**Background**

A rehabilitation laboratory trains people who can still stand and balance but whose legs are too weak for a steady gait. It needs a wearable walking exoskeleton for both legs, with powered hips, knees and ankles. Therapists will use it indoors for level walking, between parallel bars or under a body-weight support. The wearer puts it on standing.

**Goals**

- Each joint gives 25 N m continuously, 48 N m for a few seconds, and 200 deg/s unloaded.
- Range of travel: hip 45° forward and 15° back; knee 0 to 60°; ankle 15° toes up and 20° toes down. The knee must never bend backward.
- A knock or a stumble must not reach the wearer hard. Each joint yields by at least 6° either way and returns, and the controller knows the torque at each joint.
- Wearer or therapist can cut the drive power with one hand. It stays off until someone restarts it on purpose.

**Constraints**

- Wearers of 1.6 to 1.9 m and up to 100 kg. The distance from hip to knee adjusts over at least 60 mm, from knee to ankle over at least 50 mm.
- The frame pushes each thigh and each shin with up to 250 N fore and aft.
- If the wearer sinks onto a fully bent knee, the joint must hold him.
- Width at most 700 mm, to pass between the bars.
- Mass at most 14 kg, all of it worn.
- It carries its own supply, below 30 V, for a training session of 30 minutes.
- Dry rooms, clean floors.
- Two are built a year, and each is taken apart and changed often. It is a premium research product: function comes before cost, but there is no budget for tooling.

The designer's answer:

## What six joints must carry

All six joints have the same torque and speed, so one actuator serves hip, knee and ankle. Four loads size the frame:

- 48 N m at any joint
- 250 N at each thigh and shin
- the wearer's weight on the foot plates, 1,000 N, which passes through the sole to the floor
- the wearer sinking onto a bent knee. I take 166 N m at the knee's stop, an estimate to be tested.

## Three choices, and what loses

| Question | Chosen | Rejected |
|---|---|---|
| Where the drive sits | Motor, planetary gear and ball screw in the plane of the leg, pushing a crank | Motor and gearhead end-on outside the joint: 36 mm of motor and some 40 mm of gear beyond the knee's plate make 2 × (281.5 + 76) = 715 mm, over the limit |
| What yields | Die spring pulled by a flat cord | Torsion bar in the axle: at 700 MPa it is 7 mm thick and needs 69 mm of free length for 10°. The joint is 55 mm across its plates, and the preload couldn't be set |
| How a leg is set to length | Rows of holes on two dowels | Slot held by friction: an M5 at 8 kN holds 0.9 kN, but 48 N m over 30 mm asks 1.6 kN |

## A joint of three links on one axle

The motor link is two 5 mm plates, 45 mm apart inside, so the 40 mm motor hangs between them on trunnions. The screw swings a lever on a 52 mm crank. The output link is clamped to the 12 mm axle, on which the other two turn.

The lever holds the spring. An aramid sling runs from the spring's seat between two rollers 57 mm from the axis, then between two more at 68.5 mm in the output link, and onto a spool. Any angle between the links pulls the cord and draws them back into line. A sensor reads that angle, which gives the torque.

At hip and ankle the spring has 118 N/mm and 2 mm of preload. Ten degrees take about 5.5 mm more: 118 × 7.5 = 890 N. At the knee it has 374 N/mm, and 7° bring 374 × 3.7 = 1,400 N. The sling breaks at 4,200 N; how long it lasts over the rollers is to be tested. A 20-tooth ratchet sets the preload in steps of 2 mm, and the pawl's eccentric pivot trims between them.

## What the screw gives through the swing

The motor's peak of 0.21 N m makes 0.21 × 3.7 × 2π / 0.004 × 0.8 = 976 N at the nut. The rated 0.11 N m makes 511 N. The crank's effective arm changes with angle:

| Joint | Arm upright | Peak upright | Arm at worst end | Peak there | Rated there |
|---|---|---|---|---|---|
| Hip | 50.7 mm | 49 N m | 32.7 mm | 32 N m | 17 N m |
| Knee | 51.3 mm | 50 N m | 24.5 mm | 24 N m | 13 N m |
| Ankle | 50.3 mm | 49 N m | 44.6 mm | 44 N m | 23 N m |

At 10,000 rpm the nut runs at 180 mm/s. That is 201 deg/s at a straight knee, and 198 where the arm reaches 52 mm at hip and ankle.

With the drive at its peak and the spring at its limit, the lever's two 6901 bearings see up to (976 + 1,400) / 2 = 1.2 kN each at the knee. Their static rating is 1.46 kN.

## The knee stop holds a person

Horns on the knee's output link close on a 10 mm bar when the leg is straight and at 74° of flexion. They stop the shank itself, whatever the spring does. At 36 mm from the axis, 166 N m puts 4.6 kN on the bar and 2.3 kN on each plate bearing. A 6901 would be overloaded, so the knee's plates have 6201 bearings, rated 3.1 kN static.

The same 166 N m pass between the knee's inner cheek and the shank adaptor. Their four M4 screws alone would hold 4 × 0.55 kN × 22 mm = 48 N m by friction, so two hardened 5 mm dowels, 38 mm apart, join them as well. Each takes up to 166 / 0.038 = 4.4 kN, which presses on the cheek with 4,400 / (5 × 4) = 220 MPa; 7075-T6 yields at about 500. The dowels are pressed into the adaptor and come off with it.

## Struts and cuffs

The thigh strut is 40 × 5 mm. A push of 250 N acts 74 mm beside it and twists it with 18.5 N m: 18,500 / (2 × 0.27 × 17.25 × 5²) = 79 MPa in shear in the two strips beside a screw hole. 7075-T6 yields at about 290 in shear; fatigue at the holes has to be worked out. Holes at 15 mm pitch set the thigh from 385 to 460 mm and the shank from 360 to 420.

The straps close with hook and loop. The smaller lap, at the shin, is 38 × 109 mm and holds 290 N at 7 N/cm²; half of the cuff's push is 125 N.

## Two a year: no tooling

| Pieces | Material | Process | What it asks of the shape |
|---|---|---|---|
| Joint plates, levers, cheeks, end blocks | 7075-T6 | Milled | Round inside corners |
| Bridges, knee bracket | 6061-T6 | Milled | Flat seats |
| Axles, caps, spacers | 303 stainless | Turned | Spanner flats on the heads |
| Spool, pawl | 420 stainless, hardened | Turned, milled | Rounded tooth roots |
| Thigh strut; shank strut | 7075-T6; spring steel | Laser-cut, dowel holes reamed | Flat blanks |
| Foot plates | 420 stainless sheet, hardened | Cut, bent | Reliefs beside each bend |
| Pelvic arms; back plate | 6061-T6; 7075-T6 | Cut, arms bent | Slots for hip width |
| Boxes, sensor holders | PETG | Printed | One open side |
| Cuff shells; liners | ABS; foam | Cut, formed | One thickness |

Drives, bearings, die springs, slings, plugs and the battery are bought.

## Supply, looms and the stop

Six motors at 5.2 A draw 31 A. A 22.2 V, 4.5 Ah pack on the back gives 40 A. Each joint has its board in a box on its outer plate, so motor and sensor leads stay short. Supply and bus run down each leg with slack loops at the joints. Plugs are coded, so within a joint's box none enters a socket of another kind.

The stop button is clipped to the right shoulder strap. Each of its two contacts drops one of two relays in series, and a latch keeps the drives off until the start button is pressed.

## Building and opening a joint

Each joint is stacked on its axle from the outer side in. The slack sling is threaded while the inner side is still open; drive, inner cheeks and inner plate follow. The axle is 1 mm shorter than its stack, so its cap always clamps. With the joint out of the leg, cap, inner plate and inner cheeks come off again to reach cord, spring and drive. The three modules are joined by struts into a leg, and the legs are pinned to the pelvic arms.

## Check against the brief

| Target | Verdict |
|---|---|
| 25 / 48 N m | Met upright, by only 2% at the ankle and if the drive reaches 80% efficiency, to be tested; missed in flexion, down to 13 / 24 N m at the knee. The crank must stand square to the screw nearer mid-travel, the trunnions lie farther from the axle so that the nut stays clear of the drive's nose, and the motor be stronger; all three have to be worked out, with the lever's bearings and the supply |
| 200 deg/s | Knee met, 201; hip and ankle missed by 1% at worst, as the knee will be once its crank is turned; a 51.5 mm crank at all three must bring 180 / 51.5 = 3.5 rad/s, 200 deg/s, if the stronger motor still reaches 10,000 rpm on the battery, to be tested; its length has to be worked out with the drive |
| Travel | Met: hip 50° / 20°, knee 67° with the controller's stop, ankle 20° / 22° |
| Knee never bends backward | Met in angle: the hard stop closes at 0°. Its strength when a stumble pushes the knee backward has to be worked out |
| Yields 6° each way | Hip and ankle met from rest, 10°; at peak torque most of that is used up, which stays open until you answer below. Knee 7° in mid-travel; missed when it is straight, as it then gives only toward flexion. At 70° only 4° would remain, so the controller stops it at 67°, which leaves 7° |
| Torque known | To be calibrated on each joint |
| Power cut, no self-restart | Met by the circuit; to be tested |
| Adjustment | Met: 75 and 60 mm. Fit of the shortest and tallest wearers to be tested |
| 250 N at thigh and shin | Met in the straps, and against yield in the thigh strut; its fatigue to be worked out, the rest to be tested |
| Sinking onto a bent knee | 2.3 of 3.1 kN on the plate bearings. To be tested: the load itself, the thigh dowels (up to 166 / 0.03 = 5.5 kN each) and the shank adaptor's screws and dowels (up to 4.4 kN each) |
| Width 700 mm | Rigid parts 631 mm. Missed with the slack loops, about 745 mm, until they are tied closer; how close they can lie and still follow the bending joints has to be worked out |
| 14 kg | Missed: pelvis 5.8 + 2 × (2.15 + 1.95 + 1.05) = 16 kg, estimated. The frame, back plate first, must lose 2.1 kg and whatever brakes and motors add; how far its loads allow that has to be worked out |
| Below 30 V, 30 minutes | 25.2 V when full, met. 100 Wh allow a mean of 200 W; to be tested |
| 100 kg wearer | Standing, the sole passes his weight to the floor; walking to be tested |
| Dry rooms, no tooling | Met: shielded bearings; no injection moulds or press dies |
| Put on standing | Belt, cuffs and foot straps all open; to be tested with wearers |
| Taken apart often | Screws and caps come out again. The foot plate's spring pins can't be driven through, as the ankle's lever lies behind them; whether they can be drawn by the 1 mm that stands out is to be tested. So is wear of the threads in aluminium, with steel inserts if they strip |
| Cost | Not costed |

Weak spots, all still open:

- There is no brake, and the ball screw can be driven backward, so a bent knee sinks when power fails. Each knee motor needs a spring-applied brake that holds its peak torque against bending, yet lets a leg stopped in mid-swing straighten, with a hand release; this adds mass, and the brake's type and place have to be worked out.
- All axes are parallel; sideways motion is left to the flex of struts and cuffs. Whether the wearer can shift his weight so is to be tested; if not, the hips need a sideways hinge.
- The wearer cannot sit in it. Whether a tired one must is for you to say.

Neither the brakes nor the changes to drive, width and mass are in the model below yet. Brakes must be in, and the power cut, in mid-swing too, and the knee's hold on a sinking wearer tested, before anyone walks in it; drive, width and mass must be right before we hand it over. Is it enough for you that a straight knee, which must never bend backward, yields toward flexion only? And must a joint still yield by 6° while it gives its peak torque? Then the springs and the slots of the limit pins have to change.

design.py (build123d, millimetres) builds the pieces and their assembly, and ends with product, the parts list, where each made piece names the folder of its shop programs. Its other words: bodies: what moves as one, the first standing still; joins: how the copies of a body hold; joints: a tree, each at 0 in the pose drawn; stops: copies that meet at the end of a range; loops: pins that close a linkage; couples: gears, screws, belts and cables; cables: drawn only; order: each copy with the way it comes from, and how far; show: about six seconds of the product at work; slings: cloth or cord fast to two bodies; carries: the load of its use; yearly: how many are made in a year; spec: the ratings, loads, sizes and flows of such a product; drives: what moves each axis; balances: it walks, flies, swims or balances; tolerances: datums, sizes and fits that matter, by piece. Part 1 of 5:

FILE: design.py
"""Wearable gait exoskeleton with six series-elastic joints: hip, knee and ankle on each leg.

In each joint three links share one axle. A spindle drive hangs on trunnions in the motor link and swings the lever.
The lever holds a die spring; a flat cord runs from the spring's seat between two pairs of rollers to a spool in the output link,
and draws the two into line from either side. Their angle is the measure of the torque.

The wearer faces -y, and his left is +x. Pieces of a joint are drawn with X forward, Y up and Z along the axle.
"""
import math
from collections import defaultdict, namedtuple

from build123d import *


# ---------------------------------------------------------------- screws and holes
# Cap screws are of class 12.9, all others of 10.9. Those that don't end in a lock nut are set with thread locker.
PITCH = {3: 0.5, 4: 0.7, 5: 0.8, 6: 1, 14: 1}
CLEAR = {3: 3.4, 4: 4.5, 5: 5.5, 6: 6.6}
SINK_D, SINK_HEAD = 9.2, 8.96  # countersink for an ISO 10642 M4, and its head
LEAD_IN, POCKET_R = 0.3, 1.6
PRESS = 0.02  # how much smaller the seat of a bearing or dowel is
DRILL_POINT = 140
# From link to link two pins carry the torque, and the screws only hold the faces together. At 48 N m a pin takes 2 kN at most, and shears at 8.
# Spring pins are driven into drilled holes where the links stay together; dowels stand in the joint's plate where a strut is set to length.
LINK_PIN, DOWEL_PLAY, DOWEL_L, THIGH_DOWEL_L = 5, 0.02, 8, 10
STRUT_PLAY = 0.03  # of a strut on its dowels
SEAT_POSITION, ROW_POSITION = 0.02, 0.035  # the zone in which the axis of a dowel's seat lies, and that of a hole in a strut's row
SPRING_PIN_L, SPRING_PIN_WALL, SPRING_PIN_SLOT = 14, 1, 0.6  # ISO 8752

# ---------------------------------------------------------------- the stack on the axle, from its middle outward
LEVER_IN, LEVER_T = 12.5, 4
LINK_GAP = 0.5
CHEEK_T, PLATE_T = 5, 5
LEVER_OUT = LEVER_IN + LEVER_T
CHEEK_IN = LEVER_OUT + LINK_GAP
CHEEK_OUT = CHEEK_IN + CHEEK_T
PLATE_IN = CHEEK_OUT + LINK_GAP
PLATE_OUT = PLATE_IN + PLATE_T
AXLE_D, SHOULDER_T, HUB_R, KNEE_HUB_R = 12, 1, 17, 21
PLATE_BEARING = PLATE_IN + SHOULDER_T
# A ball bearing: outside, width, inner ring and shields. Then its seat in a side plate: the bore of the shoulder, the boss, and the boss's top.
Bearing = namedtuple("Bearing", "d width ring shield shoulder boss top")
BEARING = Bearing(24, 6, 15.8, 20.2, shoulder=21, boss=30, top=31)  # 6901, static rating 1.46 kN
KNEE_BEARING = Bearing(32, 10, 18.4, 26.4, shoulder=28, boss=38, top=33.5)  # 6201, static rating 3.1 kN
LEVER_BEARING = LEVER_OUT - SHOULDER_T - BEARING.width
LAND_D = 15.4  # bears on an inner ring only
AXLE_PLAY, AXLE_SHORT = 0.02, 1  # the cap clamps the stack even with all four rings 0.12 narrow
AXLE_HEAD, KNEE_AXLE_HEAD, CAP_HEAD = (LAND_D, 8.5, 13), (17.5, 1.8, 15), (LAND_D, 4, 13)  # diameter, height, and across the flats
AXLE_TAP, AXLE_TAP_DEPTH, CAP_SHANK, CAP_RELIEF = 6, 13, 11, (4.6, 2.15)
FLAT_H, CAP_CHAMFER = 2.5, 0.7
PIN_D, BUSH_D, BUSH_L, BUSH_FLANGE, BUSH_WALL = 6, 8, 4, 12, 1  # trunnion in a flanged composite bush
TRUNNION_L, SIDE_PLAY, RING_PIN_FROM, BLOCK_PIN_FROM = 10, 0.1, 16.4, 5.8

# ---------------------------------------------------------------- spindle drive, along z from its trunnions
MOTOR_D, MOTOR_L, MOTOR_SHAFT, SHAFT_OUT = 40, 36, 4, 17
ROTOR_D, ROTOR_L, GEAR_BORE, CARRIER_Z, THRUST_COLLAR = 22, 26, 26, -12, (20, 10)
GEAR_D, GEAR_END, NOSE_D, NOSE_END = 32, -23, 28, -45
GEAR_RATIO, SCREW_D, SCREW_LEAD, SCREW_END = 3.7, 8, 4, -146  # ratio and lead
NUT_D, NUT_L, NUT_THREAD, NUT_NOSE = 16, 12, 14, 5  # its M14 x 1 nose
RING_H, RING_R, RING_LUG_W, RING_LUG_TOP, RING_SLIT, RING_ROOT = 14, 22, 22, 25.5, 4.5, 3.1
RING_HALF = PLATE_IN - BUSH_WALL - SIDE_PLAY
RING_SCREW_Y, RING_SCREW_SEAT, RING_COUNTERBORE = 20.7, 7, 7.5
BLOCK_HALF = LEVER_IN - BUSH_WALL - SIDE_PLAY
BLOCK_W, BLOCK_TOP, BLOCK_BOTTOM, BLOCK_CORNER, BLOCK_BORE = 20, 12, -6, 4, 9
BLOCK_TAP_DEPTH, BLOCK_CORE_DEPTH = 6.6, 8.2
# The motor gives 0.11 N m at 5.2 A, 0.21 N m at 10 A for seconds, and 10000 rpm unloaded. At 80% that is 510 and 980 N at the nut.
# These figures hold upright, at 290:1; in full flexion the hip has two thirds of the torque and the knee half, and more speed
RATED_TORQUE, PEAK_TORQUE, JOINT_SPEED = 25, 48, 200  # the speed is unloaded; the knee reaches 240 degrees a second in mid-swing
CRANK, CRANK_END_R, TRUNNION_AHEAD = 52, 9, 80  # the trunnions lie one crank beside the axle, and this far along

# ---------------------------------------------------------------- lever and spring, the arm along -Y
LEVER_DISC_R, ARM_HALF, ARM_END_R, LEVER_ROOT = 27, 17.5, 5.5, 2.1
SPRING_D, SPRING_BORE, SPRING_FREE, SPRING_COILS = 24, 13, 32, 5  # die spring 25 x 32, ISO 10243
BASE_TOP, BASE_BOTTOM, BASE_HALF = -50, -61, 18.5
BASE_SCREWS = [(-14, -55.5), (14, -55.5)]
PILOT_D, PILOT_H = 12.4, 2.5
SEAT_D, SEAT_T, SEAT_HUB_D, SEAT_TOP, SEAT_PIN_UP, SEAT_PIN_L = 23, 2.5, 17, 8.5, 4.8, 16  # hub and pin
# The cord is an endless sling of aramid tape, 170 long between a pin in each bight, with its seam inside the spring. Its two layers break at 4.2 kN.
# Hip and ankle pull it with 840 N at the peak torque and 890 N at the limit pins (52 N m), the knee with 1170 N and 1400 N (65 N m).
CORD_W, CORD_LAYER, CORD_TURNS = 10, 0.3, 3
CORD_SLOT, SEAT_WINDOW, CORD_CORNER = (3.4, 10.6), (5.6, 10.6), 1.3
ROLLER_D, ROLLER_L, ROLLER_PIN, ROLLER_PLAY, ROLLER_X = 10, 10, 4, 0.03, 5.4  # 33 times a layer's thickness
ROLLER_PIN_L, LEVER_DOWEL_L, CHEEK_DOWEL_L = 24, 32, 40  # one pin of each pair reaches into the cheeks, and clocks them
ROLLERS = [(-ROLLER_X, -57), (ROLLER_X, -57)]
ROLLER_POCKET, ROLLER_POCKET_DEPTH = (22.6, 10.4), 9.3
LIMIT_R, LIMIT_PIN, LIMIT_PIN_L, LIMIT_SLOT = 24, 6, 8, 6.4
SENSOR_Y, SCALE, SCALE_POCKET = -42, (24, 6, 1), (27, 6.4)  # magnetic scale on the lever
# The peak torque puts 1500 N on the stop bar's buffer, 17 MPa in the lever's seats.
# The wearer's weight on a bent knee, 166 N m, puts 4.6 kN on the bar itself, and 2.3 kN on each bearing of the knee's plates.
STOP_D, STOP_SPIGOT, SPIGOT_L, BUFFER_D, BUFFER_BORE, BUFFER_L = 10, 8, 4.8, 14, 9.7, 33
HORN_OUT, HORN_R, HORN_BACK, NOTCH_PLAY = 2.5, 6, 3.2, 0.4  # the horns that close on it
TIE_D, TIE_TAP_DEPTH, STRUT_TAP_DEPTH, BASE_TAP_DEPTH, END_TAP_DEPTH = 8, 9, 11, 7.5, 8

# ---------------------------------------------------------------- output link, the arm along -Y
END_TOP, END_BOTTOM, END_CORNER = -64.5, -90, 3
END_SCREWS = [(-11.5, -73), (11.5, -84.5), (11.5, -73), (-11.5, -84.5)]
ADAPTOR_SCREWS = END_SCREWS[2:]  # at the knee these two go through the shank's adaptor as well
GUIDE_ROLLERS = [(-ROLLER_X, -68.5), (ROLLER_X, -68.5)]
GUIDE_POCKET, GUIDE_POCKET_R, GUIDE_POCKET_DEPTH = (24.8, 10.4), 3.1, 23  # leaves room for three turns of cord all round the spool
CORD_WINDOW, CORD_WINDOW_R, CORD_WINDOW_DEPTH = (13, GUIDE_POCKET[1]), 2.1, 8  # behind the spool: the cord is pinned and inspected through it
CHEEK_CORNER, CHEEK_ROOT = 5.5, 12
KNEE_FOLD = 74  # the knee's output link meets the stop bar when straight, and at this flexion
SPOOL_Y, SPOOL_D, SPOOL_PLAY, SPOOL_WAIST, SPOOL_POCKET, SPOOL_FLOOR, SPOOL_LIP = -80, 10, 0.15, 9.6, (4, 13), -2.2, 1.2
CORD_PIN, CORD_PIN_PLAY, CORD_PIN_L, CORD_PIN_END = 3, 0.1, 22, 10.5  # along the spool's axis
RATCHET_TEETH, RATCHET_R, RATCHET_ROOT, RATCHET_T, RATCHET_LIFT, RATCHET_FILLET = 20, 12, 9, 4, 0.2, 0.8  # 2 mm of preload a tooth
SPOOL_HEX, SPOOL_HEX_H, SPOOL_TAP_DEPTH = 8, 5, 6
PAWL_AT, PAWL_T, PAWL_R = (8.5, -60), 4, 7
# From the spool's middle, along the face of the tooth that the pawl holds and square to it; a circle has its radius too.
PAWL_TIP, PAWL_HEEL, PAWL_THROAT, PAWL_EYE = (10.5, 0.8, 0.8), (13.5, 1.5, 1.5), (10.3, 5.2, -2.1), (15, 7)
ECCENTRIC_D, ECCENTRIC_PLAY, ECCENTRIC_THROW, ECCENTRIC_H, ECCENTRIC_HEX, ECCENTRIC_HOLE = 10, 0.1, 1.8, 6, (13, 2), 4.1
PAWL_WIRE, PAWL_COIL_R, PAWL_COIL_PITCH, PAWL_SPRING_FREE, PAWL_EYE_D = 0.6, 5.5, 0.7, 40, 1  # 1 N at the pawl's tip
PAWL_HOOKS, PAWL_HOOK_R, PAWL_HOOK_Y = (3, 7), 1, -52  # one goes into the pawl's eye, the other over the cheek's edge
SENSOR_WINDOW, SENSOR_SCREW, SENSOR_FLANGE, SENSOR_FLANGE_X = (12, 8), (-11, SENSOR_Y), (23, 9, 4), -3.5
KNEE_LINK_SCREWS = [(0, -32), (0, -44)]  # for the next link, on the inner cheek
KNEE_LINK_DOWELS, KNEE_DOWEL_L = [(-11, -31), (11, -62)], 10  # beside them; the wearer's weight on a bent knee puts 4.4 kN on each
HEEL_SCREWS, HEEL_PINS, HEEL_PIN_PROUD = [(0, -41.5), (0, -52.5)], [(0, -33), (0, -61)], 1
HEEL_PAD, HEEL_PAD_CORNER = (14, 37, 8), 5  # on the ankle's inner cheek; it keeps the axle's cap off the ankle bone
TONGUE_T, TONGUE_W, TONGUE_END, TONGUE_CORNER = 8, 26, -154, 8
HOLE_PITCH = 15  # of the rows by which a leg is fitted to its wearer
TONGUE_HOLES, TONGUE_PINS = [-100, -145], [-110, -135]
LUG_END, LUG_HOLE = -109, -101

# ---------------------------------------------------------------- joint encoder, its foot along -Y
MAGNET_D, MAGNET_T, GLUE_LINE = 6, 2.5, 0.1
MAGNET_TOP, KNEE_LIFT = PLATE_BEARING + BEARING.width + AXLE_HEAD[1], 1  # the knee's encoder stands this much further out, over its wider bearing
MAGNET_CAP_ROOM, MAGNET_CAP_TOP, MAGNET_CAP_NOSE = 35.7, 37, LAND_D
MAGNET_CAP_SCREWS, MAGNET_CAP_EAR_R, MAGNET_CAP_EAR_T = [(7, 26), (-7, 26)], 5, 4
HOLDER_IN, HOLDER_OUT, HOLDER_R, HOLDER_BORE = 36.5, 40, 21, LAND_D + 0.3  # its bore pilots on what carries the magnet
HOLDER_SCREWS, HOLDER_FOOT_R, HOLDER_FOOT_Y = [(-7, -31), (7, -31)], 6, -23
COVER_T, COVER_R, COVER_RECESS = 3, 17, (6.2, 1.6)
ENCODER, ENCODER_T, ENCODER_PLUG, ENCODER_PLAY = 19, 1.6, (10, 6, 1.8), 0.1
HOLDER_TOP = HOLDER_OUT + ENCODER_T
PRINT_PLAY, WINDOW_PLAY = 0.2, 0.4

# ---------------------------------------------------------------- motor links
BRIDGE, BRIDGE_PITCH, BRIDGE_CORNER = (12, 26), 14, 2
KNEE_TOP, KNEE_HALF, KNEE_BRIDGE_R = 156, 13, 5.5
KNEE_BRIDGE = [(-KNEE_HALF, KNEE_TOP), (-KNEE_HALF, 118), (20, 112), (27, 120), (KNEE_HALF, 138), (KNEE_HALF, KNEE_TOP)]
KNEE_STRUT_SCREWS, KNEE_DOWELS, BRACKET_SCREW_Y = [135, 150], [112.5, 142.5], 180
BRACKET_T, BRACKET_WEDGE, BRACKET_TOE, BRACKET_WALL, BRACKET_TOP, BRACKET_ROOT = 6, 173, 8, 4, 188, 3.1
BRACKET_SCREWS, BRACKET_TAP_DEPTH = (7.5, 16), 8
BRACKET_RELIEF = (-20, 11, 2)  # the gap under its middle: from, to and height
PELVIS_SCREWS, PELVIS_PINS = [(-30, 66), (-6, 66), (18, 66)], [(-18, 66), (6, 66)]
ANKLE_STRUT_SCREWS, ANKLE_DOWELS, ANKLE_STRAP_Y = [55, 115], [62.5, 107.5], 85

# tilt: of the drive above the forward direction. hand: 1 if the screw passes behind the axle, -1 in front.
# lag: of the crank behind square, away from the motor. arm, stop, holder: where these point. stop_r: how far out the stop bar lies. swing: anticlockwise.
# bridge: its middle and its turn. preload: of the spring, as it is set. wire: its thickness.
# give: each way between lever and output link; 10 degrees take 5.5 mm of a blue spring's 12, and 7 take 2.7 of the yellow one's 8.
# plate: the circles that the side plate's edge runs round; a negative radius is a hollow.
Joint = namedtuple("Joint", "name tilt hand lag arm swing stop stop_r holder box bridge ties taps dowels bearing plate window preload wire give")
HIP = Joint("hip", tilt=42, hand=1, lag=14, arm=-90, swing=(-20, 50), stop=72, stop_r=32, holder=140, box=(0, 80), bridge=(43, 57, 0), bearing=BEARING,
            ties=[(-12, 111)], taps=[(5, p) for p in PELVIS_SCREWS], dowels=[], preload=2, wire=2.8, give=10, window=[(-2, 47, 6), (20, 48, 6)],
            plate=[(0, 0, HUB_R), (43, 22, -20), (43, 50, 6), (43, 66, 6), (25, 92, 11), (-12, 111, 8), (-30, 68, 9), (-28, 15, 7)])
KNEE = Joint("knee", tilt=90, hand=-1, lag=10, arm=-90, swing=(-70, 0), stop=90 - KNEE_FOLD / 2, stop_r=36, holder=None, box=(14, 82), bridge=None, bearing=KNEE_BEARING,
             ties=[], taps=[(3, p) for p in MAGNET_CAP_SCREWS], dowels=KNEE_DOWELS, preload=1, wire=3.8, give=7, window=[(2, 42, 7), (24, 62, 7), (2, 64, 7)],
             plate=[(0, 0, KNEE_HUB_R), (52, 80, 12), (19, 140, -6), (10, 153, 3), (-10, 153, 3)])
ANKLE = Joint("ankle", tilt=35, hand=1, lag=16, arm=0, swing=(-22, 20), stop=80, stop_r=32, holder=140, box=(7, 80), bridge=(30, 52, -52), bearing=BEARING,
              ties=[(-13, 103)], taps=[*((5, (0, y)) for y in ANKLE_STRUT_SCREWS), (4, (0, ANKLE_STRAP_Y))], dowels=ANKLE_DOWELS, preload=2, wire=2.8, give=10, window=[],
              plate=[(0, 0, HUB_R), (27, 21, -15), (36, 57, 9), (35, 88, 11), (0, 114, 9), (-13, 103, 7), (-28, 15, 7)])
KNEE_BRIDGE_SCREWS = [(-7, 125), (17, 120)]

# ---------------------------------------------------------------- the legs
HIP_Z, KNEE_Z, ANKLE_Z, KNEE_X = 925, 495, 105, 254
THIGH_STRUT_W, THIGH_STRUT_T = 40, 5
SHANK_STRUT_W, SHANK_STRUT_T, ADAPTOR_T = 30, 3, 6
HIP_X = KNEE_X - PLATE_OUT + TONGUE_T / 2
ANKLE_X = KNEE_X - CHEEK_OUT - ADAPTOR_T + PLATE_OUT
THIGH, SHANK = HIP_Z - KNEE_Z, KNEE_Z - ANKLE_Z
STRUT_CORNER, STRUT_ROOT, ADAPTOR_W, ADAPTOR_CORNER = 6, 12, 37, 10
THIGH_STRUT_TOP, THIGH_STRUT_END = -92, 75
LEG_BOX_AT, LEG_BOX_WING = (-51, -198), (78, 20)  # behind the strut, so that the knee slides past it
SHANK_STRUT_TOP, SHANK_STRUT_END, ADAPTOR_END = -24, 47, -125
SHIN_SCREWS, SHANK_SCREW, SHANK_DOWELS = [-95, -110], -65, [-72.5, -117.5]
# Steps by which the rows of holes shorten and lengthen a leg: thighs of 385 to 460, shanks of 360 to 420, for wearers of 1.6 to 1.9 m.
THIGH_STEPS, SHANK_STEPS = (3, 2), (2, 2)
KEY_HOLE = 5.5  # lets a key reach the spool's lock screw

# ---------------------------------------------------------------- electronics box: X forward, Z outward
BOX, BOX_WALL, BOX_CORNER, LID_T = (56, 66, 31), 1.8, 3, 2
BOX_SCREWS, POST_D = [(-20, 0), (20, 0)], 7
BOARD, BOARD_T, BOARD_Z, BOARD_HOLE, BOARD_CORNER, LEDGE = (51.6, 61.6), 1.6, 5, 3.2, 1.5, 1.2
# Plug-in terminals: pitch; the socket's depth, height, and from its mouth to its pins; the plug's height, and its length outside and inside.
Series = namedtuple("Series", "pitch deep high pins plug_high plug_out plug_in")
FINE = Series(3.5, 9.2, 7.2, 8, 11, 10.5, 6)  # 17 A (Weidmueller BL/SL 3.50)
COARSE = Series(5.08, 12, 8.6, 10, 15, 12, 8)  # 24 A (Weidmueller BLZP/SL 5.08HC)
Terminal = namedtuple("Terminal", "series poles keys")
TERMINALS = {"Motor": Terminal(FINE, 8, (1, 3, 5, 7)), "Bus": Terminal(FINE, 5, (2,)), "Feed": Terminal(COARSE, 5, ()),
             "Computer": Terminal(FINE, 9, (0, 2, 4, 6, 8)), "Panel": Terminal(FINE, 4, (1, 2)), "Service": Terminal(FINE, 3, ())}
KEY_RIB = (1.2, 1)
# kind, the middle of the mouth, and the way it faces
SOCKETS = {socket[0]: socket for socket in (("Motor", (7, BOARD[1] / 2), 0), ("Bus", (-10, -BOARD[1] / 2), 180), ("Service", (BOARD[0] / 2, -19), -90))}
LEG_SOCKETS = {"feed": ("Feed", (-8, BOARD[1] / 2), 0), "knee": SOCKETS["Bus"], "ankle": ("Bus", (BOARD[0] / 2, -14.5), -90), "test": ("Service", (BOARD[0] / 2, 13), -90)}
LAMP_Y, LAMP_WINDOW = -17, (10, 6)  # in the leg box's other side
SENSOR_PLUG_AT, SENSOR_PLUG = (-17, 24), (13.9, 4.5, 8)  # JST PH, six poles
LID_HOLE_AT, LID_HOLE = (-17, 23), (15, 9)  # passes the sensor plug

# ---------------------------------------------------------------- cuffs, seen from above on the left leg
# A side is (bearing from straight ahead, distance from the limb's middle); sides run knob, front, anchor, then round the back.
Cuff = namedtuple("Cuff", "x z pad_h pad_up sides radii tag_x anchor_s arm_h arm_x arm_corner tag tag_screws")
THIGH_CUFF = Cuff(x=132, z=KNEE_Z + sum(KNEE_STRUT_SCREWS) / 2, pad_h=105, pad_up=12, tag_x=18, anchor_s=-21,
                  sides=[(-30, 81), (0, 88), (65, 90), (100, 72), (180, 80), (270, 76)], radii=[30, 36, 20, 72, 72, 50],
                  arm_h=36, arm_x=KNEE_X - PLATE_OUT - THIGH_STRUT_T, arm_corner=28, tag=(32, -12, 37), tag_screws=[(-9, 28), (9, 28)])
SHIN_CUFF = Cuff(x=150, z=KNEE_Z + sum(SHIN_SCREWS) / 2, pad_h=96, pad_up=0, tag_x=14, anchor_s=-10,
                 sides=[(-45, 55), (0, 66), (60, 71), (105, 55), (180, 62), (270, 56)], radii=[26, 26, 12, 50, 52, 24],
                 arm_h=33, arm_x=KNEE_X - CHEEK_OUT - ADAPTOR_T - SHANK_STRUT_T, arm_corner=18, tag=(28, -23, 23), tag_screws=[(0, -16), (0, 16)])
SHELL_T, LINER_T, LINER_RIM, PAD_CORNER = 3, 6, 2.5, 10  # the liner shows all round the shell's edge
TEE_FLANGE, TEE_BARREL, TEE_HOLE = (15, 1), (5.5, 3), 5.6  # every screw that points at the wearer ends inside a tee nut's flat flange
TEE_PRONG, TEE_PRONG_R, TEE_PRONG_HOLE = (2.6, 1, 2.5), 6, 3  # four prongs stand in holes of their own, and keep it from turning
STRAP_W, STRAP_T, STRAP_END = 38, 1.5, 6
# Each lap shuts by a hook tape sewn on its under layer and a loop tape on its upper one; the pair holds 7 N a square centimetre in shear.
# That is 360 N at the thigh and 290 N at shin and ankle, where a cuff's 250 N pull the strap with 125 N.
HOOK, LOOP, LAP_START = (0, 0.8), (0.8, 2), 3  # from and to, over the under layer
LAP_GAP = LOOP[1]
KNOB_S, STUD_S, PAD_END_S, ANCHOR_LAP = 3, 21, -9, 10  # along the sides
KNOB_D, KNOB_H, KNOB_EDGE, KNOB_RECESS = 26, 10, 3, (9, 2.5)
ANCHOR, ANCHOR_CORNER = (18, 46, 3), 5
TAG_T, TAG_CORNER, INSERT_D, INSERT_L = 8, 3, 5, 6
TAG_PEG, TAG_PEG_X = (4, 2.5), 7  # two pegs in the arm's slot keep the pad from turning
CUFF_ARM_T, CUFF_ARM_BEND, CUFF_ARM_BACK, CUFF_ARM_PAST, CUFF_SLOT = 5, 20, 15, 28, 34
CLAMP_PLATE, CLAMP_T = 20, 3
CLAMP_TURNS = {("Thigh", 1): 0, ("Thigh", -1): 12, ("Shin", 1): -8, ("Shin", -1): 40}
ANKLE_STRAP_X, ANKLE_STRAP_FRONT, ANKLE_STRAP_R, LAP = 163, 60, 44, 12
TAB = (8, 30, 1)  # pull tab at a strap's end
TAIL_W, TAIL_Y, TAIL_PATH = 25, -28, [(0, 0, 0), (0, 80, 22), (50, 80, 22), (50, 42, 16), (30, 30, 0)]  # the left ankle strap's spare end
DROP_L, DROP_X = 42, 10  # the right one's hangs down in front

# ---------------------------------------------------------------- left foot: from the floor under the ankle module's middle
TREAD_T, SOLE_T, SOLE_BEND = 3, 2.5, 4
STAY_X, HEEL_X, TOE_TAB_X, HEEL_TAB_X = -TONGUE_T / 2 - SOLE_T, -CHEEK_OUT - HEEL_PAD[2] - SOLE_T, -122, -132.5  # faces toward the shoe
SOLE_HEEL, SOLE_TOE, SOLE_HEEL_R, SOLE_TOE_R, RELIEF_R = 50, -178, 28, 15, 4
SOLE_WINDOWS, SOLE_WINDOW_W = [((-82.5, 25), 60), ((-64, -154), 72)], 24  # middle and length; they lighten heel and toe, where the sole bends least
STAY_W, UPRIGHT_EAR = 16, 7
HEEL_ROOT, HEEL_KNEE = (8, -52), (45, 35)  # the heel upright's rear and front edge, and how high they rise straight
STAY_ROOT, STAY_FLARE, FLARE_R = -78, (18, 55), 40  # beside the shoe the stay flares to its rear edge, between these heights, and into the strap's tab
# way: 1 if it is screwed to the outer tab and turns through the inner one, -1 the other way. end, taped: of the lap and of its tapes, from the middle of the arch.
FootStrap = namedtuple("FootStrap", "y z lean width rise radius inner outer way taped end")
INSTEP = FootStrap(y=-24, z=27, lean=28, width=30, rise=72, radius=42, inner=HEEL_TAB_X, outer=HEEL_X, way=1, taped=4, end=[(4, 0, 0)])
FOREFOOT = FootStrap(y=-130, z=22, lean=8, width=25, rise=46, radius=30, inner=TOE_TAB_X, outer=STAY_X, way=-1, taped=27, end=[(43.5, 0, 33), (74.5, -39, 0)])
WEB_T, WEB_PLAY, STRAP_SLOT, TAB_BAR, TAB_CORNER = 1, 0.05, 4, 6, 3
EYE, EYE_CLOSE, EYE_TAIL, EYE_BEND = 8, 14, 40, 4  # along a strap from its bar: the eye, where it is shut, and the end of a sewn one

# ---------------------------------------------------------------- pelvis and back
PELVIC_T, PELVIC_H, PELVIC_R, PELVIC_FRONT, PELVIC_END, SPACER_T = 8, 40, 64, -32, 20, 3
PELVIC_Z = HIP_Z + PELVIS_SCREWS[0][1]
PELVIC_BOLTS, PELVIC_TRAVEL, SPACER_H, BOLT_ROOM = [50, 100], 24, 20, 14
BACK_Y, BACK_T = 135, 4
BACK_REAR = BACK_Y + BACK_T
CASE, CASE_Z, CASE_T, CASE_BEND, CASE_GAP, CASE_FOOT = (300, 190, 61.5), 1125, 1.5, 2, 0.5, 22  # its cover lifts off the two ends, and carries no wire
CASE_POSTS = [(sx * 135, CASE_Z + sz * 80) for sx in (-1, 1) for sz in (-1, 1)]
BACK_HALF, BACK_CORNER = [(116, 970), (116, 1026), (154, 1026), (154, 1295), (110, 1295), (88, 1224)], 8
BACK_PAD, BACK_PAD_Z, UPPER_PAD, UPPER_PAD_Z = (228, 84, 10), 1016, (228, 52, 10), 1194
CASE_MIDDLE, GLAND_Z, STOP_GLAND_Z, SWITCH_Z, START_Z, JACK_Z = 170, 1170, 1118, 1136, 1114, 1094  # on the case's ends: one y, and the heights
BATTERY, BATTERY_AT, CRADLE_WALL, CRADLE_BOSS = (138, 45, 45), (45, 1062), 1.8, 11
BATTERY_PAD_T, INSERT_HOLE_DEPTH = 3, 8
CHARGE_FUSE, CHARGE_FUSE_AT = (11, 40), (60, 180, JACK_Z)  # its holder hangs in the red charge lead
CRADLE_SCREW_X, BATTERY_LEAD_X, BATTERY_NOTCH = BATTERY[0] / 2 + 7, 27, (16, 24)
VENT, VENTS, VENT_PITCH, VENT_AT = (40, 4), 9, 9, (0, 1170)
COMPUTER, COMPUTER_AT, COMPUTER_HOLES = (86, 55), (-85, 1072), (76, 46)
POWER_BOARD, POWER_AT = (160, 84), (0, 1166)
POWER_HOLES = [(x, y) for x in (-75, 0, 75) for y in (-37, 37)]
# On the power board, seen from behind: kind of socket, the middle of its mouth, and the way it faces.
POWER_SOCKETS = {"left hip": ("Bus", (-POWER_BOARD[0] / 2, -8), 90), "left leg": ("Feed", (-POWER_BOARD[0] / 2, 18), 90),
                 "right hip": ("Bus", (POWER_BOARD[0] / 2, -8), -90), "right leg": ("Feed", (POWER_BOARD[0] / 2, 18), -90),
                 "computer": ("Computer", (28, -POWER_BOARD[1] / 2), 180), "panel": ("Panel", (-56, -POWER_BOARD[1] / 2), 180), "stop": ("Service", (60, -POWER_BOARD[1] / 2), 180)}
BATTERY_PLUG, BATTERY_PLUG_AT = (15.5, 26, 8.2), (-18, -45)  # XT60, mated
MAIN_FUSE_AT, FUSE_PINS, FUSE_PIN_HOLE = (-27, -25), (-14.75, -6.35, 6.35, 14.75), 3.9  # the holder of a MAXI blade fuse
RELAYS_AT, RELAY_BLADE, RELAY_BLADE_PITCH = [(-27, -5), (-27, 24)], (10, 1.6), 18  # slots for the contacts of two 70 A relays
BATTERY_PINS, BATTERY_PIN_HOLE = [(BATTERY_PLUG_AT[0] + side * 3.6, -34) for side in (1, -1)], 2.7
STANDOFF_D, STANDOFF_L = 4.2, 10
JACK_HOLE, START_HOLE, SWITCH_HOLE = 8.2, 12.2, (19.2, 12.9)  # for the charger's socket, the start button and the main switch

# ---------------------------------------------------------------- harness
BELT_Z, BELT_H, BELT_T, BELT_HALF, BELT_FRONT, BELT_R, BELT_CORNER = 1118, 90, 4, 176, -112, 105, 12
BELT_LAP, BELT_STEP = (-68, 42), (58, 6, 20)  # its ends overlap at the front, the left one stepping in; the waist strap and its buckle hold them shut
BELT_RIBS, BELT_RIB_PITCH, BELT_GROOVE = 10, 8, (2, 0.25)  # woven into its sides
BELT_SCREWS = [(x, 1106) for x in (-62, -35, 35, 62)]
WAIST_STRAP_UP, WAIST_STRAP_END, BUCKLE_TURN, WEB_BEND = 14, 22, 4, 2.5
SHOULDER_X, SHOULDER_Z, SHOULDER_LEAN, SHOULDER_W, SHOULDER_PAD_T = 100, 1495, 9, 45, 4
SHOULDER_R, SHOULDER_FREE_END, SHOULDER_WEB_END = 85, -110, -240
# along the strap, from the top of the shoulder: (y, up, corner radius)
SHOULDER_PATH = [(BACK_REAR, SHOULDER_FREE_END, 0), (BACK_REAR, 0, SHOULDER_R), (-62, 0, 70), (-112, -150, 70), (-70, -246, 50), (BACK_Y, -290, 30), (BACK_Y, -200, 0)]
SHOULDER_SCREW, SHOULDER_SCREW_PITCH, CLAMP_BAR = -222, 20, (40, 12, 2)
# The ladder lock on each shoulder: where it lies, its length, width and height, the tab that is sewn on, and its two bars as (from, to, under, over).
SLIDE_AT, SLIDE, SLIDE_TAB, SLIDE_BARS = 30, (32, 47, 6.5), (12, 2), [(-3, 2, 2, 5), (7, 12, 3.3, 6.5)]
PENDANT, PENDANT_CLIP = (44, 52, 26), (20, 40, 2, 3.6)  # hand-held stop button; its clip's width, reach, thickness and gap

# ---------------------------------------------------------------- cables
SLEEVE_D, WIRE_D, MOTOR_LEAD_D, SENSOR_LEAD_D = 7, 2.6, 5, 3.5
SPARE_PLUG, LOOP_PLUG, LOOM_SLEEVE = (8, 6, 20), (16, 12, 18), (14, 10.6, 44)  # JST SM, three poles; the white plug beside the case; the white sleeve over the right knee
TIE_BORE, TIE_BAND, TIE_HEAD, TIE_OFF = 10, (3.6, 1), (6, 6, 4), 1.4  # a cable tie round a loom's three strands


# ---------------------------------------------------------------- catalogue units: buckle, stop and start buttons, case post, glands
BUCKLE_STRAP = 38  # width of the strap
BUCKLE_W = 43.5  # width
BUCKLE_H = 8.5  # thickness
BUCKLE_L = 63  # length, closed
BUCKLE_SOCKET = 41  # length of the socket
BUCKLE_SLOT = 4  # length of a strap slot
BUCKLE_BAR = 4  # width of a strap bar
BUCKLE_WALL = 1.5  # wall over the prongs
BUCKLE_RING = 7.5  # length of the socket's closed mouth
ESTOP_COLLAR, ESTOP_COLLAR_H, ESTOP_STEM = 20, 5, 13
ESTOP_HEAD, ESTOP_HEAD_H, ESTOP_RISE, ESTOP_TRAVEL = 30, 14, 23, 4  # mushroom head; its top above the case; travel to the latch
START_BARREL, START_PITCH, START_THREAD_L, START_DEPTH = 12, 0.75, 12, 18  # behind the panel's front
START_HEAD, START_BUTTON, START_NUT = (14, 1.5), (9, 3.5), (14, 3)  # across, and height
START_TAB, START_TAB_PITCH = (0.5, 2.2, 5), 5
POST_M = 4  # thread, major diameter
POST_L = 60  # length
POST_AF = 7  # width across flats
POST_DEPTH = 10  # thread depth from each end; half of L where it runs right through
# entry thread and its length; across flats; top of the hexagons and of the dome; thickest cable; the nut's flats and thickness
Gland = namedtuple("Gland", "d thread across hex_h height bore nut")
GLAND, STOP_GLAND = Gland(25, 9, 30, 19, 30, 17, (32, 6)), Gland(12, 8, 15, 14, 22, 6.5, (17, 5))
GLAND_PITCH, GLAND_PLAY = 1.5, 0.2

# ================================================================ geometry
UP = (Align.CENTER, Align.CENTER, Align.MIN)
DOWN = (Align.CENTER, Align.CENTER, Align.MAX)
SIDE = Plane.YZ  # sketches across the wearer: u is y, v is z
BACK = Plane.XZ.offset(-BACK_REAR)  # the back plate's rear face: u is x, v is z


def polar(radius, angle):
    return Vector(radius, 0).rotate(Axis.Z, angle)


def square_to_drive(joint):
    """The direction from the axle square to the drive."""
    return joint.tilt + 90 * joint.hand


def crank_angle(joint):
    return square_to_drive(joint) + joint.hand * joint.lag


def trunnion(joint):
    return polar(CRANK, square_to_drive(joint)) + polar(TRUNNION_AHEAD, joint.tilt)


def on_arm(joint, angle):
    """A direction on the motor link, as the lever has it."""
    return angle - joint.arm - 90


def bridge_screws(joint):
    if joint.bridge is None:
        return KNEE_BRIDGE_SCREWS
    x, y, turn = joint.bridge
    return [tuple(Vector(x, y) + polar(BRIDGE_PITCH / 2, turn + side))[:2] for side in (-90, 90)]


def stop_point(joint):
    return polar(joint.stop_r, joint.stop)


def stack(joint):
    """From the middle of a joint to the outer face of a side plate's bearing."""
    return PLATE_BEARING + joint.bearing.width


def plate_taps(joint):
    """The tapped holes of a side plate, as (thread, point)."""
    box = [(3, (joint.box[0] + x, joint.box[1] + y)) for x, y in BOX_SCREWS]
    holder = [(3, tuple(Vector(p).rotate(Axis.Z, joint.holder + 90))[:2]) for p in HOLDER_SCREWS] if joint.holder else []
    return box + holder + joint.taps


def round_circles(circles):
    """The face inside a line that runs anticlockwise round circles (x, y, radius)."""
    runs = []
    for (xa, ya, ra), (xb, yb, rb) in zip(circles, circles[1:] + circles[:1]):
        out = math.degrees(math.atan2(yb - ya, xb - xa) - math.acos((ra - rb) / math.hypot(xb - xa, yb - ya)))
        runs.append((Vector(xa, ya) + polar(ra, out), Vector(xb, yb) + polar(rb, out)))
    edges = []
    for (a, b), (c, _) in zip(runs, runs[1:] + runs[:1]):
        edges += [Edge.make_line(a, b), Edge.make_tangent_arc(b, b - a, c)]
    return Face(Wire(edges))


def rounded_outline(corners):
    """The face inside straight lines from corner to corner, each given as (x, y, radius)."""
    with BuildSketch() as outline:
        Polygon(*[corner[:2] for corner in corners], align=None)
        for x, y, radius in corners:
            if radius:
                fillet(outline.vertices().sort_by_distance((x, y, 0))[0], radius)
    return outline.sketch


def hollow_corners(sketch):
    """The corners of a sketch that a cutter leaves round."""
    face, probe = sketch.face(), Face(Wire.make_circle(0.2))
    return sketch.vertices().filter_by(lambda v: sum(f.area for f in (face & probe.moved(Pos(v))).faces()) > 0.52 * probe.area)


def band(path, inner, outer):
    """The section of a strip that follows a path of (x, y, corner radius), between two distances to the right of it."""
    points = [Vector(x, y) for x, y, _ in path]
    ways = [(b - a).normalized() for a, b in zip(points, points[1:])]
    right = [Vector(w.Y, -w.X) for w in ways]
    cut = [0, *(p[2] * math.tan(math.radians(a.get_angle(b)) / 2) for p, a, b in zip(path[1:], ways, ways[1:])), 0]
    edges, ends = [], []
    for distance in (inner, outer):
        runs = [(points[k] + w * cut[k] + right[k] * distance, points[k + 1] - w * cut[k + 1] + right[k] * distance) for k, w in enumerate(ways)]
        edges += [Edge.make_line(a, b) for a, b in runs if (b - a).length > 1e-6]
        edges += [Edge.make_tangent_arc(run[1], way, following[0]) for run, way, following in zip(runs, ways, runs[1:])]
        ends.append((runs[0][0], runs[-1][1]))
    return Face(Wire.combine(edges + [Edge.make_line(a, b) for a, b in zip(*ends)])[0])


def strip(path, inner, outer, width, up=0):
    """Such a strip as a solid, its width along z."""
    return Solid.extrude(band(path, inner, outer).moved(Location((0, 0, up - width / 2))), (0, 0, width))


def end_corners(part, thickness):
    """The short edges across the ends of a strip."""
    return part.edges().filter_by(GeomType.LINE).filter_by(lambda e: abs(e.length - thickness) < 1e-4)


def through(diameter):
    Cylinder(diameter / 2, 400, mode=Mode.SUBTRACT)


def reamed(diameter):
    """A through hole with a lead-in at the place where it starts."""
    CounterSinkHole(diameter / 2, diameter / 2 + LEAD_IN, counter_sink_angle=90)


def countersunk():
    CounterSinkHole(CLEAR[4] / 2, SINK_D / 2, counter_sink_angle=90)


def drilled_depth(thread, depth):
    return depth + 3 * PITCH[thread]


def tapped(thread, depth):
    """A blind thread over its drilled hole."""
    core, floor = (thread - PITCH[thread]) / 2, drilled_depth(thread, depth)
    point = core / math.tan(math.radians(DRILL_POINT / 2))
    section = Wire.make_polygon([(0, 0, 0), (thread / 2, 0, 0), (thread / 2, 0, -depth), (core, 0, -depth), (core, 0, -floor), (0, 0, -floor - point)])
    add(Solid.revolve(Face(section), 360, Axis.Z), mode=Mode.SUBTRACT)


# ================================================================ motor link
def make_side_plate(joint):
    """The plate on the wearer's right. Its boss holds the axle's bearing."""
    bearing, seat = joint.bearing, joint.bearing.d - PRESS
    with BuildPart() as plate:
        with BuildSketch(Plane.XY.offset(PLATE_IN)):
            add(round_circles(joint.plate))
            if joint.window:
                add(round_circles(joint.window), mode=Mode.SUBTRACT)
        extrude(amount=PLATE_T)
        with Locations((0, 0, PLATE_IN)):
            Cylinder(bearing.boss / 2, bearing.top - PLATE_IN, align=UP)
        with Locations((0, 0, bearing.top)):
            CounterSinkHole(seat / 2, seat / 2 + LEAD_IN, bearing.top - PLATE_BEARING, 90)
        through(bearing.shoulder)
        for centre, diameter in ((trunnion(joint), BUSH_D), (stop_point(joint), STOP_SPIGOT)):
            with Locations(Pos(centre) * Pos(Z=PLATE_IN) * Rot(X=180)):
                reamed(diameter)
        for x, y in bridge_screws(joint) + joint.ties:
            with Locations((x, y, PLATE_OUT)):
                through(CLEAR[4]) if joint is HIP and (x, y) not in joint.ties else countersunk()
        for thread, point in plate_taps(joint):
            with Locations(point):
                through(thread)
        if joint is KNEE:
            with Locations(*[(0, y) for y in KNEE_STRUT_SCREWS]):
                through(CLEAR[5])
        if joint is HIP:
            with Locations(*PELVIS_PINS):
                through(LINK_PIN)
        for y in joint.dowels:
            with Locations((0, y, PLATE_OUT)):
                reamed(LINK_PIN - PRESS)
    return plate.part


def make_right_hip_plate():
    return make_side_plate(HIP)


def make_left_hip_plate():
    return mirror(make_side_plate(HIP), Plane.XY)


def make_right_knee_plate():
    return make_side_plate(KNEE)


def make_left_knee_plate():
    return mirror(make_side_plate(KNEE), Plane.XY)


def make_right_ankle_plate():
    return make_side_plate(ANKLE)


def make_left_ankle_plate():
    return mirror(make_side_plate(ANKLE), Plane.XY)


def both_ends(points, half):
    """Places on both faces of a block that reaches to z = +-half, each looking out of it."""
    return [Pos(x, y, side * half) * Rot(X=90 - 90 * side) for side in (1, -1) for x, y in points]


def make_bridge():
    """Joins the plates of hip and ankle under the motor."""
    with BuildPart() as bridge:
        with BuildSketch():
            RectangleRounded(*BRIDGE, BRIDGE_CORNER)
        extrude(amount=PLATE_IN, both=True)
        with Locations(*both_ends([(0, -BRIDGE_PITCH / 2), (0, BRIDGE_PITCH / 2)], PLATE_IN)):
            tapped(4, TIE_TAP_DEPTH)
    return bridge.part


def make_knee_bridge():
    """Closes the knee's motor link at the top, and takes the thigh strut's screws."""
    with BuildPart() as bridge:
        with BuildSketch() as side:
            Polygon(*KNEE_BRIDGE, align=None)
            fillet(side.vertices().filter_by(lambda v: v.Y < KNEE_TOP), KNEE_BRIDGE_R)
        extrude(amount=PLATE_IN, both=True)
        with Locations(*both_ends(KNEE_BRIDGE_SCREWS, PLATE_IN)):
            tapped(4, TIE_TAP_DEPTH)
        with Locations(*both_ends([(0, y) for y in KNEE_STRUT_SCREWS], PLATE_IN)):
            tapped(5, STRUT_TAP_DEPTH)
        with Locations(Plane.ZX.offset(KNEE_TOP)), GridLocations(2 * BRACKET_SCREWS[1], 2 * BRACKET_SCREWS[0], 2, 2):
            tapped(4, BRACKET_TAP_DEPTH)
    return bridge.part


def make_knee_bracket():
    """The wedge that props the thigh strut on the knee module; +Z is outward."""
    inner, wall, deck = -PLATE_OUT, BRACKET_WALL - PLATE_OUT, KNEE_TOP + BRACKET_T
    first, last, gap = BRACKET_RELIEF
    with BuildPart() as bracket:
        with BuildSketch(Plane.ZY):
            add(rounded_outline([(inner, KNEE_TOP, 0), (first, KNEE_TOP, 0), (first + gap, KNEE_TOP + gap, BRACKET_ROOT), (last - gap, KNEE_TOP + gap, BRACKET_ROOT), (last, KNEE_TOP, 0),
                                 (PLATE_OUT, KNEE_TOP, 0), (PLATE_OUT, deck, 0), (BRACKET_TOE, deck, BRACKET_ROOT), (wall, BRACKET_WEDGE, BRACKET_ROOT), (wall, BRACKET_TOP, 0), (inner, BRACKET_TOP, 0)]))
        extrude(amount=KNEE_HALF, both=True)
        with Locations((0, BRACKET_SCREW_Y)):
            through(CLEAR[5])
        with Locations(Plane.ZX), Locations(*[(BRACKET_SCREWS[1], side * BRACKET_SCREWS[0]) for side in (1, -1)]):
            through(CLEAR[4])
    return bracket.part


def make_tie_bar():
    with BuildPart() as bar:
        Cylinder(TIE_D / 2, 2 * PLATE_IN)
        chamfer(bar.edges().filter_by(GeomType.CIRCLE), LEAD_IN)
        with Locations(*both_ends([(0, 0)], PLATE_IN)):
            tapped(4, TIE_TAP_DEPTH)
    return bar.part


def make_stop_bar():
    """Its shoulders lie between the side plates, and its spigots clock them to each other."""
    with BuildPart() as bar:
        Cylinder((STOP_SPIGOT - AXLE_PLAY) / 2, 2 * (PLATE_IN + SPIGOT_L))
        chamfer(bar.edges().filter_by(GeomType.CIRCLE), LEAD_IN)
        Cylinder(STOP_D / 2, 2 * PLATE_IN)
    return bar.part


def horn_tips(joint, first, last, diameter):
    """The circles that end two horns, which meet a bar of that diameter at the angles first and last."""
    back = math.degrees((diameter / 2 + HORN_BACK) / joint.stop_r)
    return [(tip.X, tip.Y, HORN_R) for tip in (polar(joint.stop_r + HORN_OUT, angle) for angle in (first - back, last + back))]


def stop_notch(joint, first, last, diameter):
    """The bar's way between the horns. Each end is a seat that closes round the bar."""
    play = math.degrees(NOTCH_PLAY / 2 / joint.stop_r)
    SlotArc(Edge.make_circle(joint.stop_r, start_angle=first + play, end_angle=last - play), diameter + NOTCH_PLAY, mode=Mode.SUBTRACT)


# ================================================================ drive mounts
def make_drive_ring():
    """A slit collar round the gearhead, with a trunnion pin at each side."""
    with BuildPart() as ring:
        with BuildSketch() as top:
            Circle(RING_R)
            Rectangle(2 * RING_HALF, 4 * RING_R, mode=Mode.INTERSECT)
            Rectangle(RING_LUG_W, RING_LUG_TOP, align=(Align.CENTER, Align.MIN))
            fillet(top.vertices().filter_by(lambda v: abs(abs(v.X) - RING_LUG_W / 2) < 1e-4), RING_ROOT)
        extrude(amount=RING_H / 2, both=True)
        with Locations((0, 0, RING_H / 2)):
            reamed(GEAR_D)
        Box(RING_SLIT, 2 * RING_LUG_TOP, RING_H, align=(Align.CENTER, Align.MIN, Align.CENTER), mode=Mode.SUBTRACT)
        with Locations(Plane.YZ):
            through(PIN_D - PRESS)
            with Locations((RING_SCREW_Y, 0)):
                through(4)
                Cylinder(CLEAR[4] / 2, RING_R, align=UP, mode=Mode.SUBTRACT)
            with Locations((RING_SCREW_Y, 0, RING_SCREW_SEAT)):
                Cylinder(RING_COUNTERBORE / 2, RING_R, align=UP, mode=Mode.SUBTRACT)
    return ring.part

def make_nut_block():
    """Takes the ball nut's nose, and hangs on two pins between the cranks."""
    with BuildPart() as block:
        with BuildSketch(Plane.XY.offset(BLOCK_BOTTOM)) as top:
            Rectangle(2 * BLOCK_HALF, BLOCK_W)
            chamfer(top.vertices(), BLOCK_CORNER)
        extrude(amount=BLOCK_TOP - BLOCK_BOTTOM)
        through(BLOCK_BORE)
        with Locations((0, 0, BLOCK_TOP)):
            Cylinder(NUT_THREAD / 2, BLOCK_TAP_DEPTH, align=DOWN, mode=Mode.SUBTRACT)
            Cylinder((NUT_THREAD - PITCH[NUT_THREAD]) / 2, BLOCK_CORE_DEPTH, align=DOWN, mode=Mode.SUBTRACT)
        with Locations(Plane.YZ):
            through(PIN_D - PRESS)
    return block.part


# ================================================================ lever
def crank_pin(joint):
    return polar(CRANK, on_arm(joint, crank_angle(joint)))


def make_lever_cheek(joint):
    """The cheek on the wearer's right: crank and spring arm, and two horns that meet the stop buffer."""
    pin, notch = crank_pin(joint), [on_arm(joint, joint.stop) - end for end in reversed(joint.swing)]
    hub, crank, (first, last) = (0, 0, HUB_R), (pin.X, pin.Y, CRANK_END_R), horn_tips(joint, *notch, BUFFER_D)
    with BuildPart() as cheek:
        with BuildSketch(Plane.XY.offset(LEVER_IN)) as side:
            Circle(LEVER_DISC_R)
            add(round_circles([hub, last, crank] if joint.hand > 0 else [hub, crank, first]))
            add(round_circles([hub, first, last]))
            add(round_circles([(0, 0, ARM_HALF), *((x, y, ARM_END_R) for x, y in BASE_SCREWS), *([first] if joint is ANKLE else [])]))
            stop_notch(joint, *notch, BUFFER_D)
            fillet(hollow_corners(side), LEVER_ROOT)
        extrude(amount=LEVER_T)
        with Locations((0, 0, LEVER_BEARING)):
            Cylinder(BEARING.boss / 2, LEVER_OUT - LEVER_BEARING, align=UP)
        with Locations(Pos(Z=LEVER_BEARING) * Rot(X=180)):
            CounterSinkHole((BEARING.d - PRESS) / 2, (BEARING.d - PRESS) / 2 + LEAD_IN, BEARING.width, 90)
        through(BEARING.shoulder)
        with Locations(Pos(pin) * Pos(Z=LEVER_IN) * Rot(X=180)):
            reamed(BUSH_D)
        with Locations((0, -LIMIT_R)):
            through(LIMIT_PIN - PRESS)
        with Locations(ROLLERS[0]):
            through(ROLLER_PIN)
        with Locations(*[(x, y, LEVER_OUT) for x, y in BASE_SCREWS]):
            countersunk()
        with BuildSketch(Plane.XY.offset(LEVER_OUT)), Locations((0, SENSOR_Y)):
            RectangleRounded(*SCALE_POCKET, POCKET_R)
        extrude(amount=-SCALE[2], mode=Mode.SUBTRACT)
    return cheek.part


def make_right_hip_lever():
    return make_lever_cheek(HIP)


def make_left_hip_lever():
    return mirror(make_lever_cheek(HIP), Plane.XY)


def make_right_knee_lever():
    return make_lever_cheek(KNEE)


def make_left_knee_lever():
    return mirror(make_lever_cheek(KNEE), Plane.XY)


def make_right_ankle_lever():
    return make_lever_cheek(ANKLE)


def make_left_ankle_lever():
    return mirror(make_lever_cheek(ANKLE), Plane.XY)


def make_spring_base():
    """Joins the lever's cheeks; the spring stands on top, and the rollers sit in the pocket underneath."""
    with BuildPart() as base:
        with Locations((0, BASE_BOTTOM)):
            Box(2 * BASE_HALF, BASE_TOP - BASE_BOTTOM, 2 * LEVER_IN, align=(Align.CENTER, Align.MIN, Align.CENTER))
        with BuildSketch(Plane.XZ.offset(-BASE_TOP)):
            Circle(PILOT_D / 2)
        extrude(amount=-PILOT_H)
        with BuildSketch(Plane.XZ.offset(-BASE_BOTTOM)):
            RectangleRounded(*ROLLER_POCKET, POCKET_R)
        extrude(amount=-ROLLER_POCKET_DEPTH, mode=Mode.SUBTRACT)
        with BuildSketch(Plane.XZ.offset(-BASE_BOTTOM)):
            RectangleRounded(*CORD_SLOT, CORD_CORNER)
        extrude(amount=BASE_BOTTOM - BASE_TOP - PILOT_H, mode=Mode.SUBTRACT)
        with Locations(*both_ends(BASE_SCREWS, LEVER_IN)):
            tapped(4, BASE_TAP_DEPTH)
        with Locations(*ROLLERS):
            through(ROLLER_PIN - PRESS)
    return base.part


def make_roller():
    """Its reamed bore runs on a hardened pin, in MoS2 grease; the tread stays dry."""
    with BuildPart() as roller:
        Cylinder(ROLLER_D / 2, ROLLER_L)
        chamfer(roller.edges().filter_by(GeomType.CIRCLE), LEAD_IN)
        through(ROLLER_PIN + ROLLER_PLAY)
    return roller.part


def make_spring_seat():
    """The cord's upper bight goes round a pin in its hub, and pulls it down on the spring. The pin slides in by hand, with retaining compound."""
    with BuildPart() as seat:
        Cylinder(SEAT_D / 2, SEAT_T, align=UP)
        Cylinder(SEAT_HUB_D / 2, SEAT_TOP, align=UP)
        Cylinder(PILOT_D / 2, PILOT_H, align=DOWN)
        chamfer(seat.edges().filter_by(GeomType.CIRCLE).sort_by(Axis.Z)[0], LEAD_IN)
        with BuildSketch():
            RectangleRounded(*SEAT_WINDOW, CORD_CORNER)
        extrude(amount=SEAT_TOP, both=True, mode=Mode.SUBTRACT)
        with Locations(Plane.XZ), Locations((0, SEAT_PIN_UP)):
            through(ROLLER_PIN + DOWEL_PLAY)
    return seat.part


# ================================================================ output link and axle
def make_output_cheek(joint):
    """What both cheeks share; +Z is away from the lever. The lands are the spacers of the axle's stack."""
    corner_x, corner_y = HUB_R - CHEEK_CORNER, END_BOTTOM + CHEEK_CORNER
    limit = joint.give - math.degrees((LIMIT_SLOT - LIMIT_PIN) / 2 / LIMIT_R)
    with BuildPart() as cheek:
        with BuildSketch(Plane.XY.offset(CHEEK_IN)) as side:
            add(round_circles([(0, 0, HUB_R), (-corner_x, corner_y, CHEEK_CORNER), (corner_x, corner_y, CHEEK_CORNER)]))
            if joint is KNEE:  # these horns stop the shank itself, whatever the spring gives
                add(round_circles([(0, 0, HUB_R), *horn_tips(joint, joint.stop, joint.stop + KNEE_FOLD, STOP_D)]))
                stop_notch(joint, joint.stop, joint.stop + KNEE_FOLD, STOP_D)
                fillet(hollow_corners(side), CHEEK_ROOT)
            SlotArc(Edge.make_circle(LIMIT_R, start_angle=270 - limit, end_angle=270 + limit), LIMIT_SLOT, mode=Mode.SUBTRACT)
        extrude(amount=CHEEK_T)
        with Locations((0, 0, LEVER_BEARING + BEARING.width)):
            Cylinder(LAND_D / 2, PLATE_BEARING - LEVER_BEARING - BEARING.width, align=UP)
        with Locations((0, 0, PLATE_BEARING)):
            reamed(AXLE_D)
        with Locations(GUIDE_ROLLERS[0]):
            through(ROLLER_PIN)
        with Locations(*[(x, y, CHEEK_OUT) for x, y in END_SCREWS]):
            countersunk()
    return cheek.part


def make_outer_cheek(joint=HIP):
    """Carries ratchet, pawl and deflection sensor, and at the knee the encoder holder."""
    with BuildPart() as cheek:
        add(make_output_cheek(joint))
        with Locations((0, SPOOL_Y, CHEEK_OUT)):
            reamed(SPOOL_D)
        with BuildSketch(Plane.XY.offset(CHEEK_IN)), Locations((0, SENSOR_Y)):
            RectangleRounded(*SENSOR_WINDOW, POCKET_R)
        extrude(amount=CHEEK_T, mode=Mode.SUBTRACT)
        with Locations(SENSOR_SCREW, *(HOLDER_SCREWS if joint is KNEE else [])):
            through(3)
        with Locations(PAWL_AT):
            through(4)
    return cheek.part


def make_inner_cheek(joint=HIP):
    """Takes the screw that locks the spool, and at the knee the shank's screws and dowels."""
    with BuildPart() as cheek:
        add(mirror(make_output_cheek(joint), Plane.XY, mode=Mode.PRIVATE))
        with Locations(Pos(0, SPOOL_Y, -CHEEK_OUT) * Rot(X=180)):
            countersunk()
        if joint is KNEE:
            with Locations(*KNEE_LINK_SCREWS):
                through(4)
            with Locations(*KNEE_LINK_DOWELS):
                through(LINK_PIN + STRUT_PLAY)
    return cheek.part


def make_ankle_inner_cheek():
    """The foot plate's heel upright is screwed and pinned to its pad."""
    with BuildPart() as cheek:
        add(make_inner_cheek(ANKLE))
        with BuildSketch(Plane.XY.offset(-CHEEK_OUT)), Locations(Vector(HEEL_PINS[0]) / 2 + Vector(HEEL_PINS[1]) / 2):
            RectangleRounded(*HEEL_PAD[:2], HEEL_PAD_CORNER)
        extrude(amount=-HEEL_PAD[2])
        with Locations(*HEEL_SCREWS):
            through(5)
        with Locations(*HEEL_PINS):
            through(LINK_PIN)
    return cheek.part


def make_knee_outer_cheek():
    return make_outer_cheek(KNEE)


def make_knee_inner_cheek():
    return make_inner_cheek(KNEE)


def make_end_block(tongue_end=None, tongue_holes=(), tongue_pins=()):
    """Joins the output cheeks, and houses the spool under its two guide rollers. A tongue leads on to the next link."""
    with BuildPart() as block:
        with BuildSketch() as side:
            with Locations((0, END_TOP)):
                Rectangle(2 * HUB_R, END_TOP - END_BOTTOM, align=(Align.CENTER, Align.MAX))
            fillet(side.vertices().group_by(Axis.Y)[-1] if tongue_end else side.vertices(), END_CORNER)
        extrude(amount=CHEEK_IN, both=True)
        if tongue_end:
            with BuildSketch() as tongue:
                Polygon((-HUB_R, END_BOTTOM), (-TONGUE_W / 2, tongue_end), (TONGUE_W / 2, tongue_end), (HUB_R, END_BOTTOM), align=None)
                fillet(tongue.vertices().group_by(Axis.Y)[0], TONGUE_CORNER)
            extrude(amount=TONGUE_T / 2, both=True)
        for diameter, heights in ((CLEAR[5], tongue_holes), (LINK_PIN, tongue_pins)):
            for y in heights:
                with Locations((0, y)):
                    through(diameter)
        with Locations(*both_ends([(0, SPOOL_Y)], CHEEK_IN)):
            reamed(SPOOL_D)
        with Locations(*both_ends(END_SCREWS, CHEEK_IN)):
            tapped(4, END_TAP_DEPTH)
        with BuildSketch(Plane.XZ.offset(-END_TOP)):
            RectangleRounded(*GUIDE_POCKET, GUIDE_POCKET_R)
        extrude(amount=GUIDE_POCKET_DEPTH, mode=Mode.SUBTRACT)
        with BuildSketch(Plane.YZ.offset(-HUB_R)), Locations((SPOOL_Y, 0)):
            RectangleRounded(*CORD_WINDOW, CORD_WINDOW_R)
        extrude(amount=CORD_WINDOW_DEPTH, mode=Mode.SUBTRACT)
        with Locations(*GUIDE_ROLLERS):
            through(ROLLER_PIN - PRESS)
    return block.part


def make_hip_block():
    return make_end_block(TONGUE_END, TONGUE_HOLES, TONGUE_PINS)


def make_knee_block():
    return make_end_block()


def make_ankle_block():
    return make_end_block(LUG_END, [LUG_HOLE])
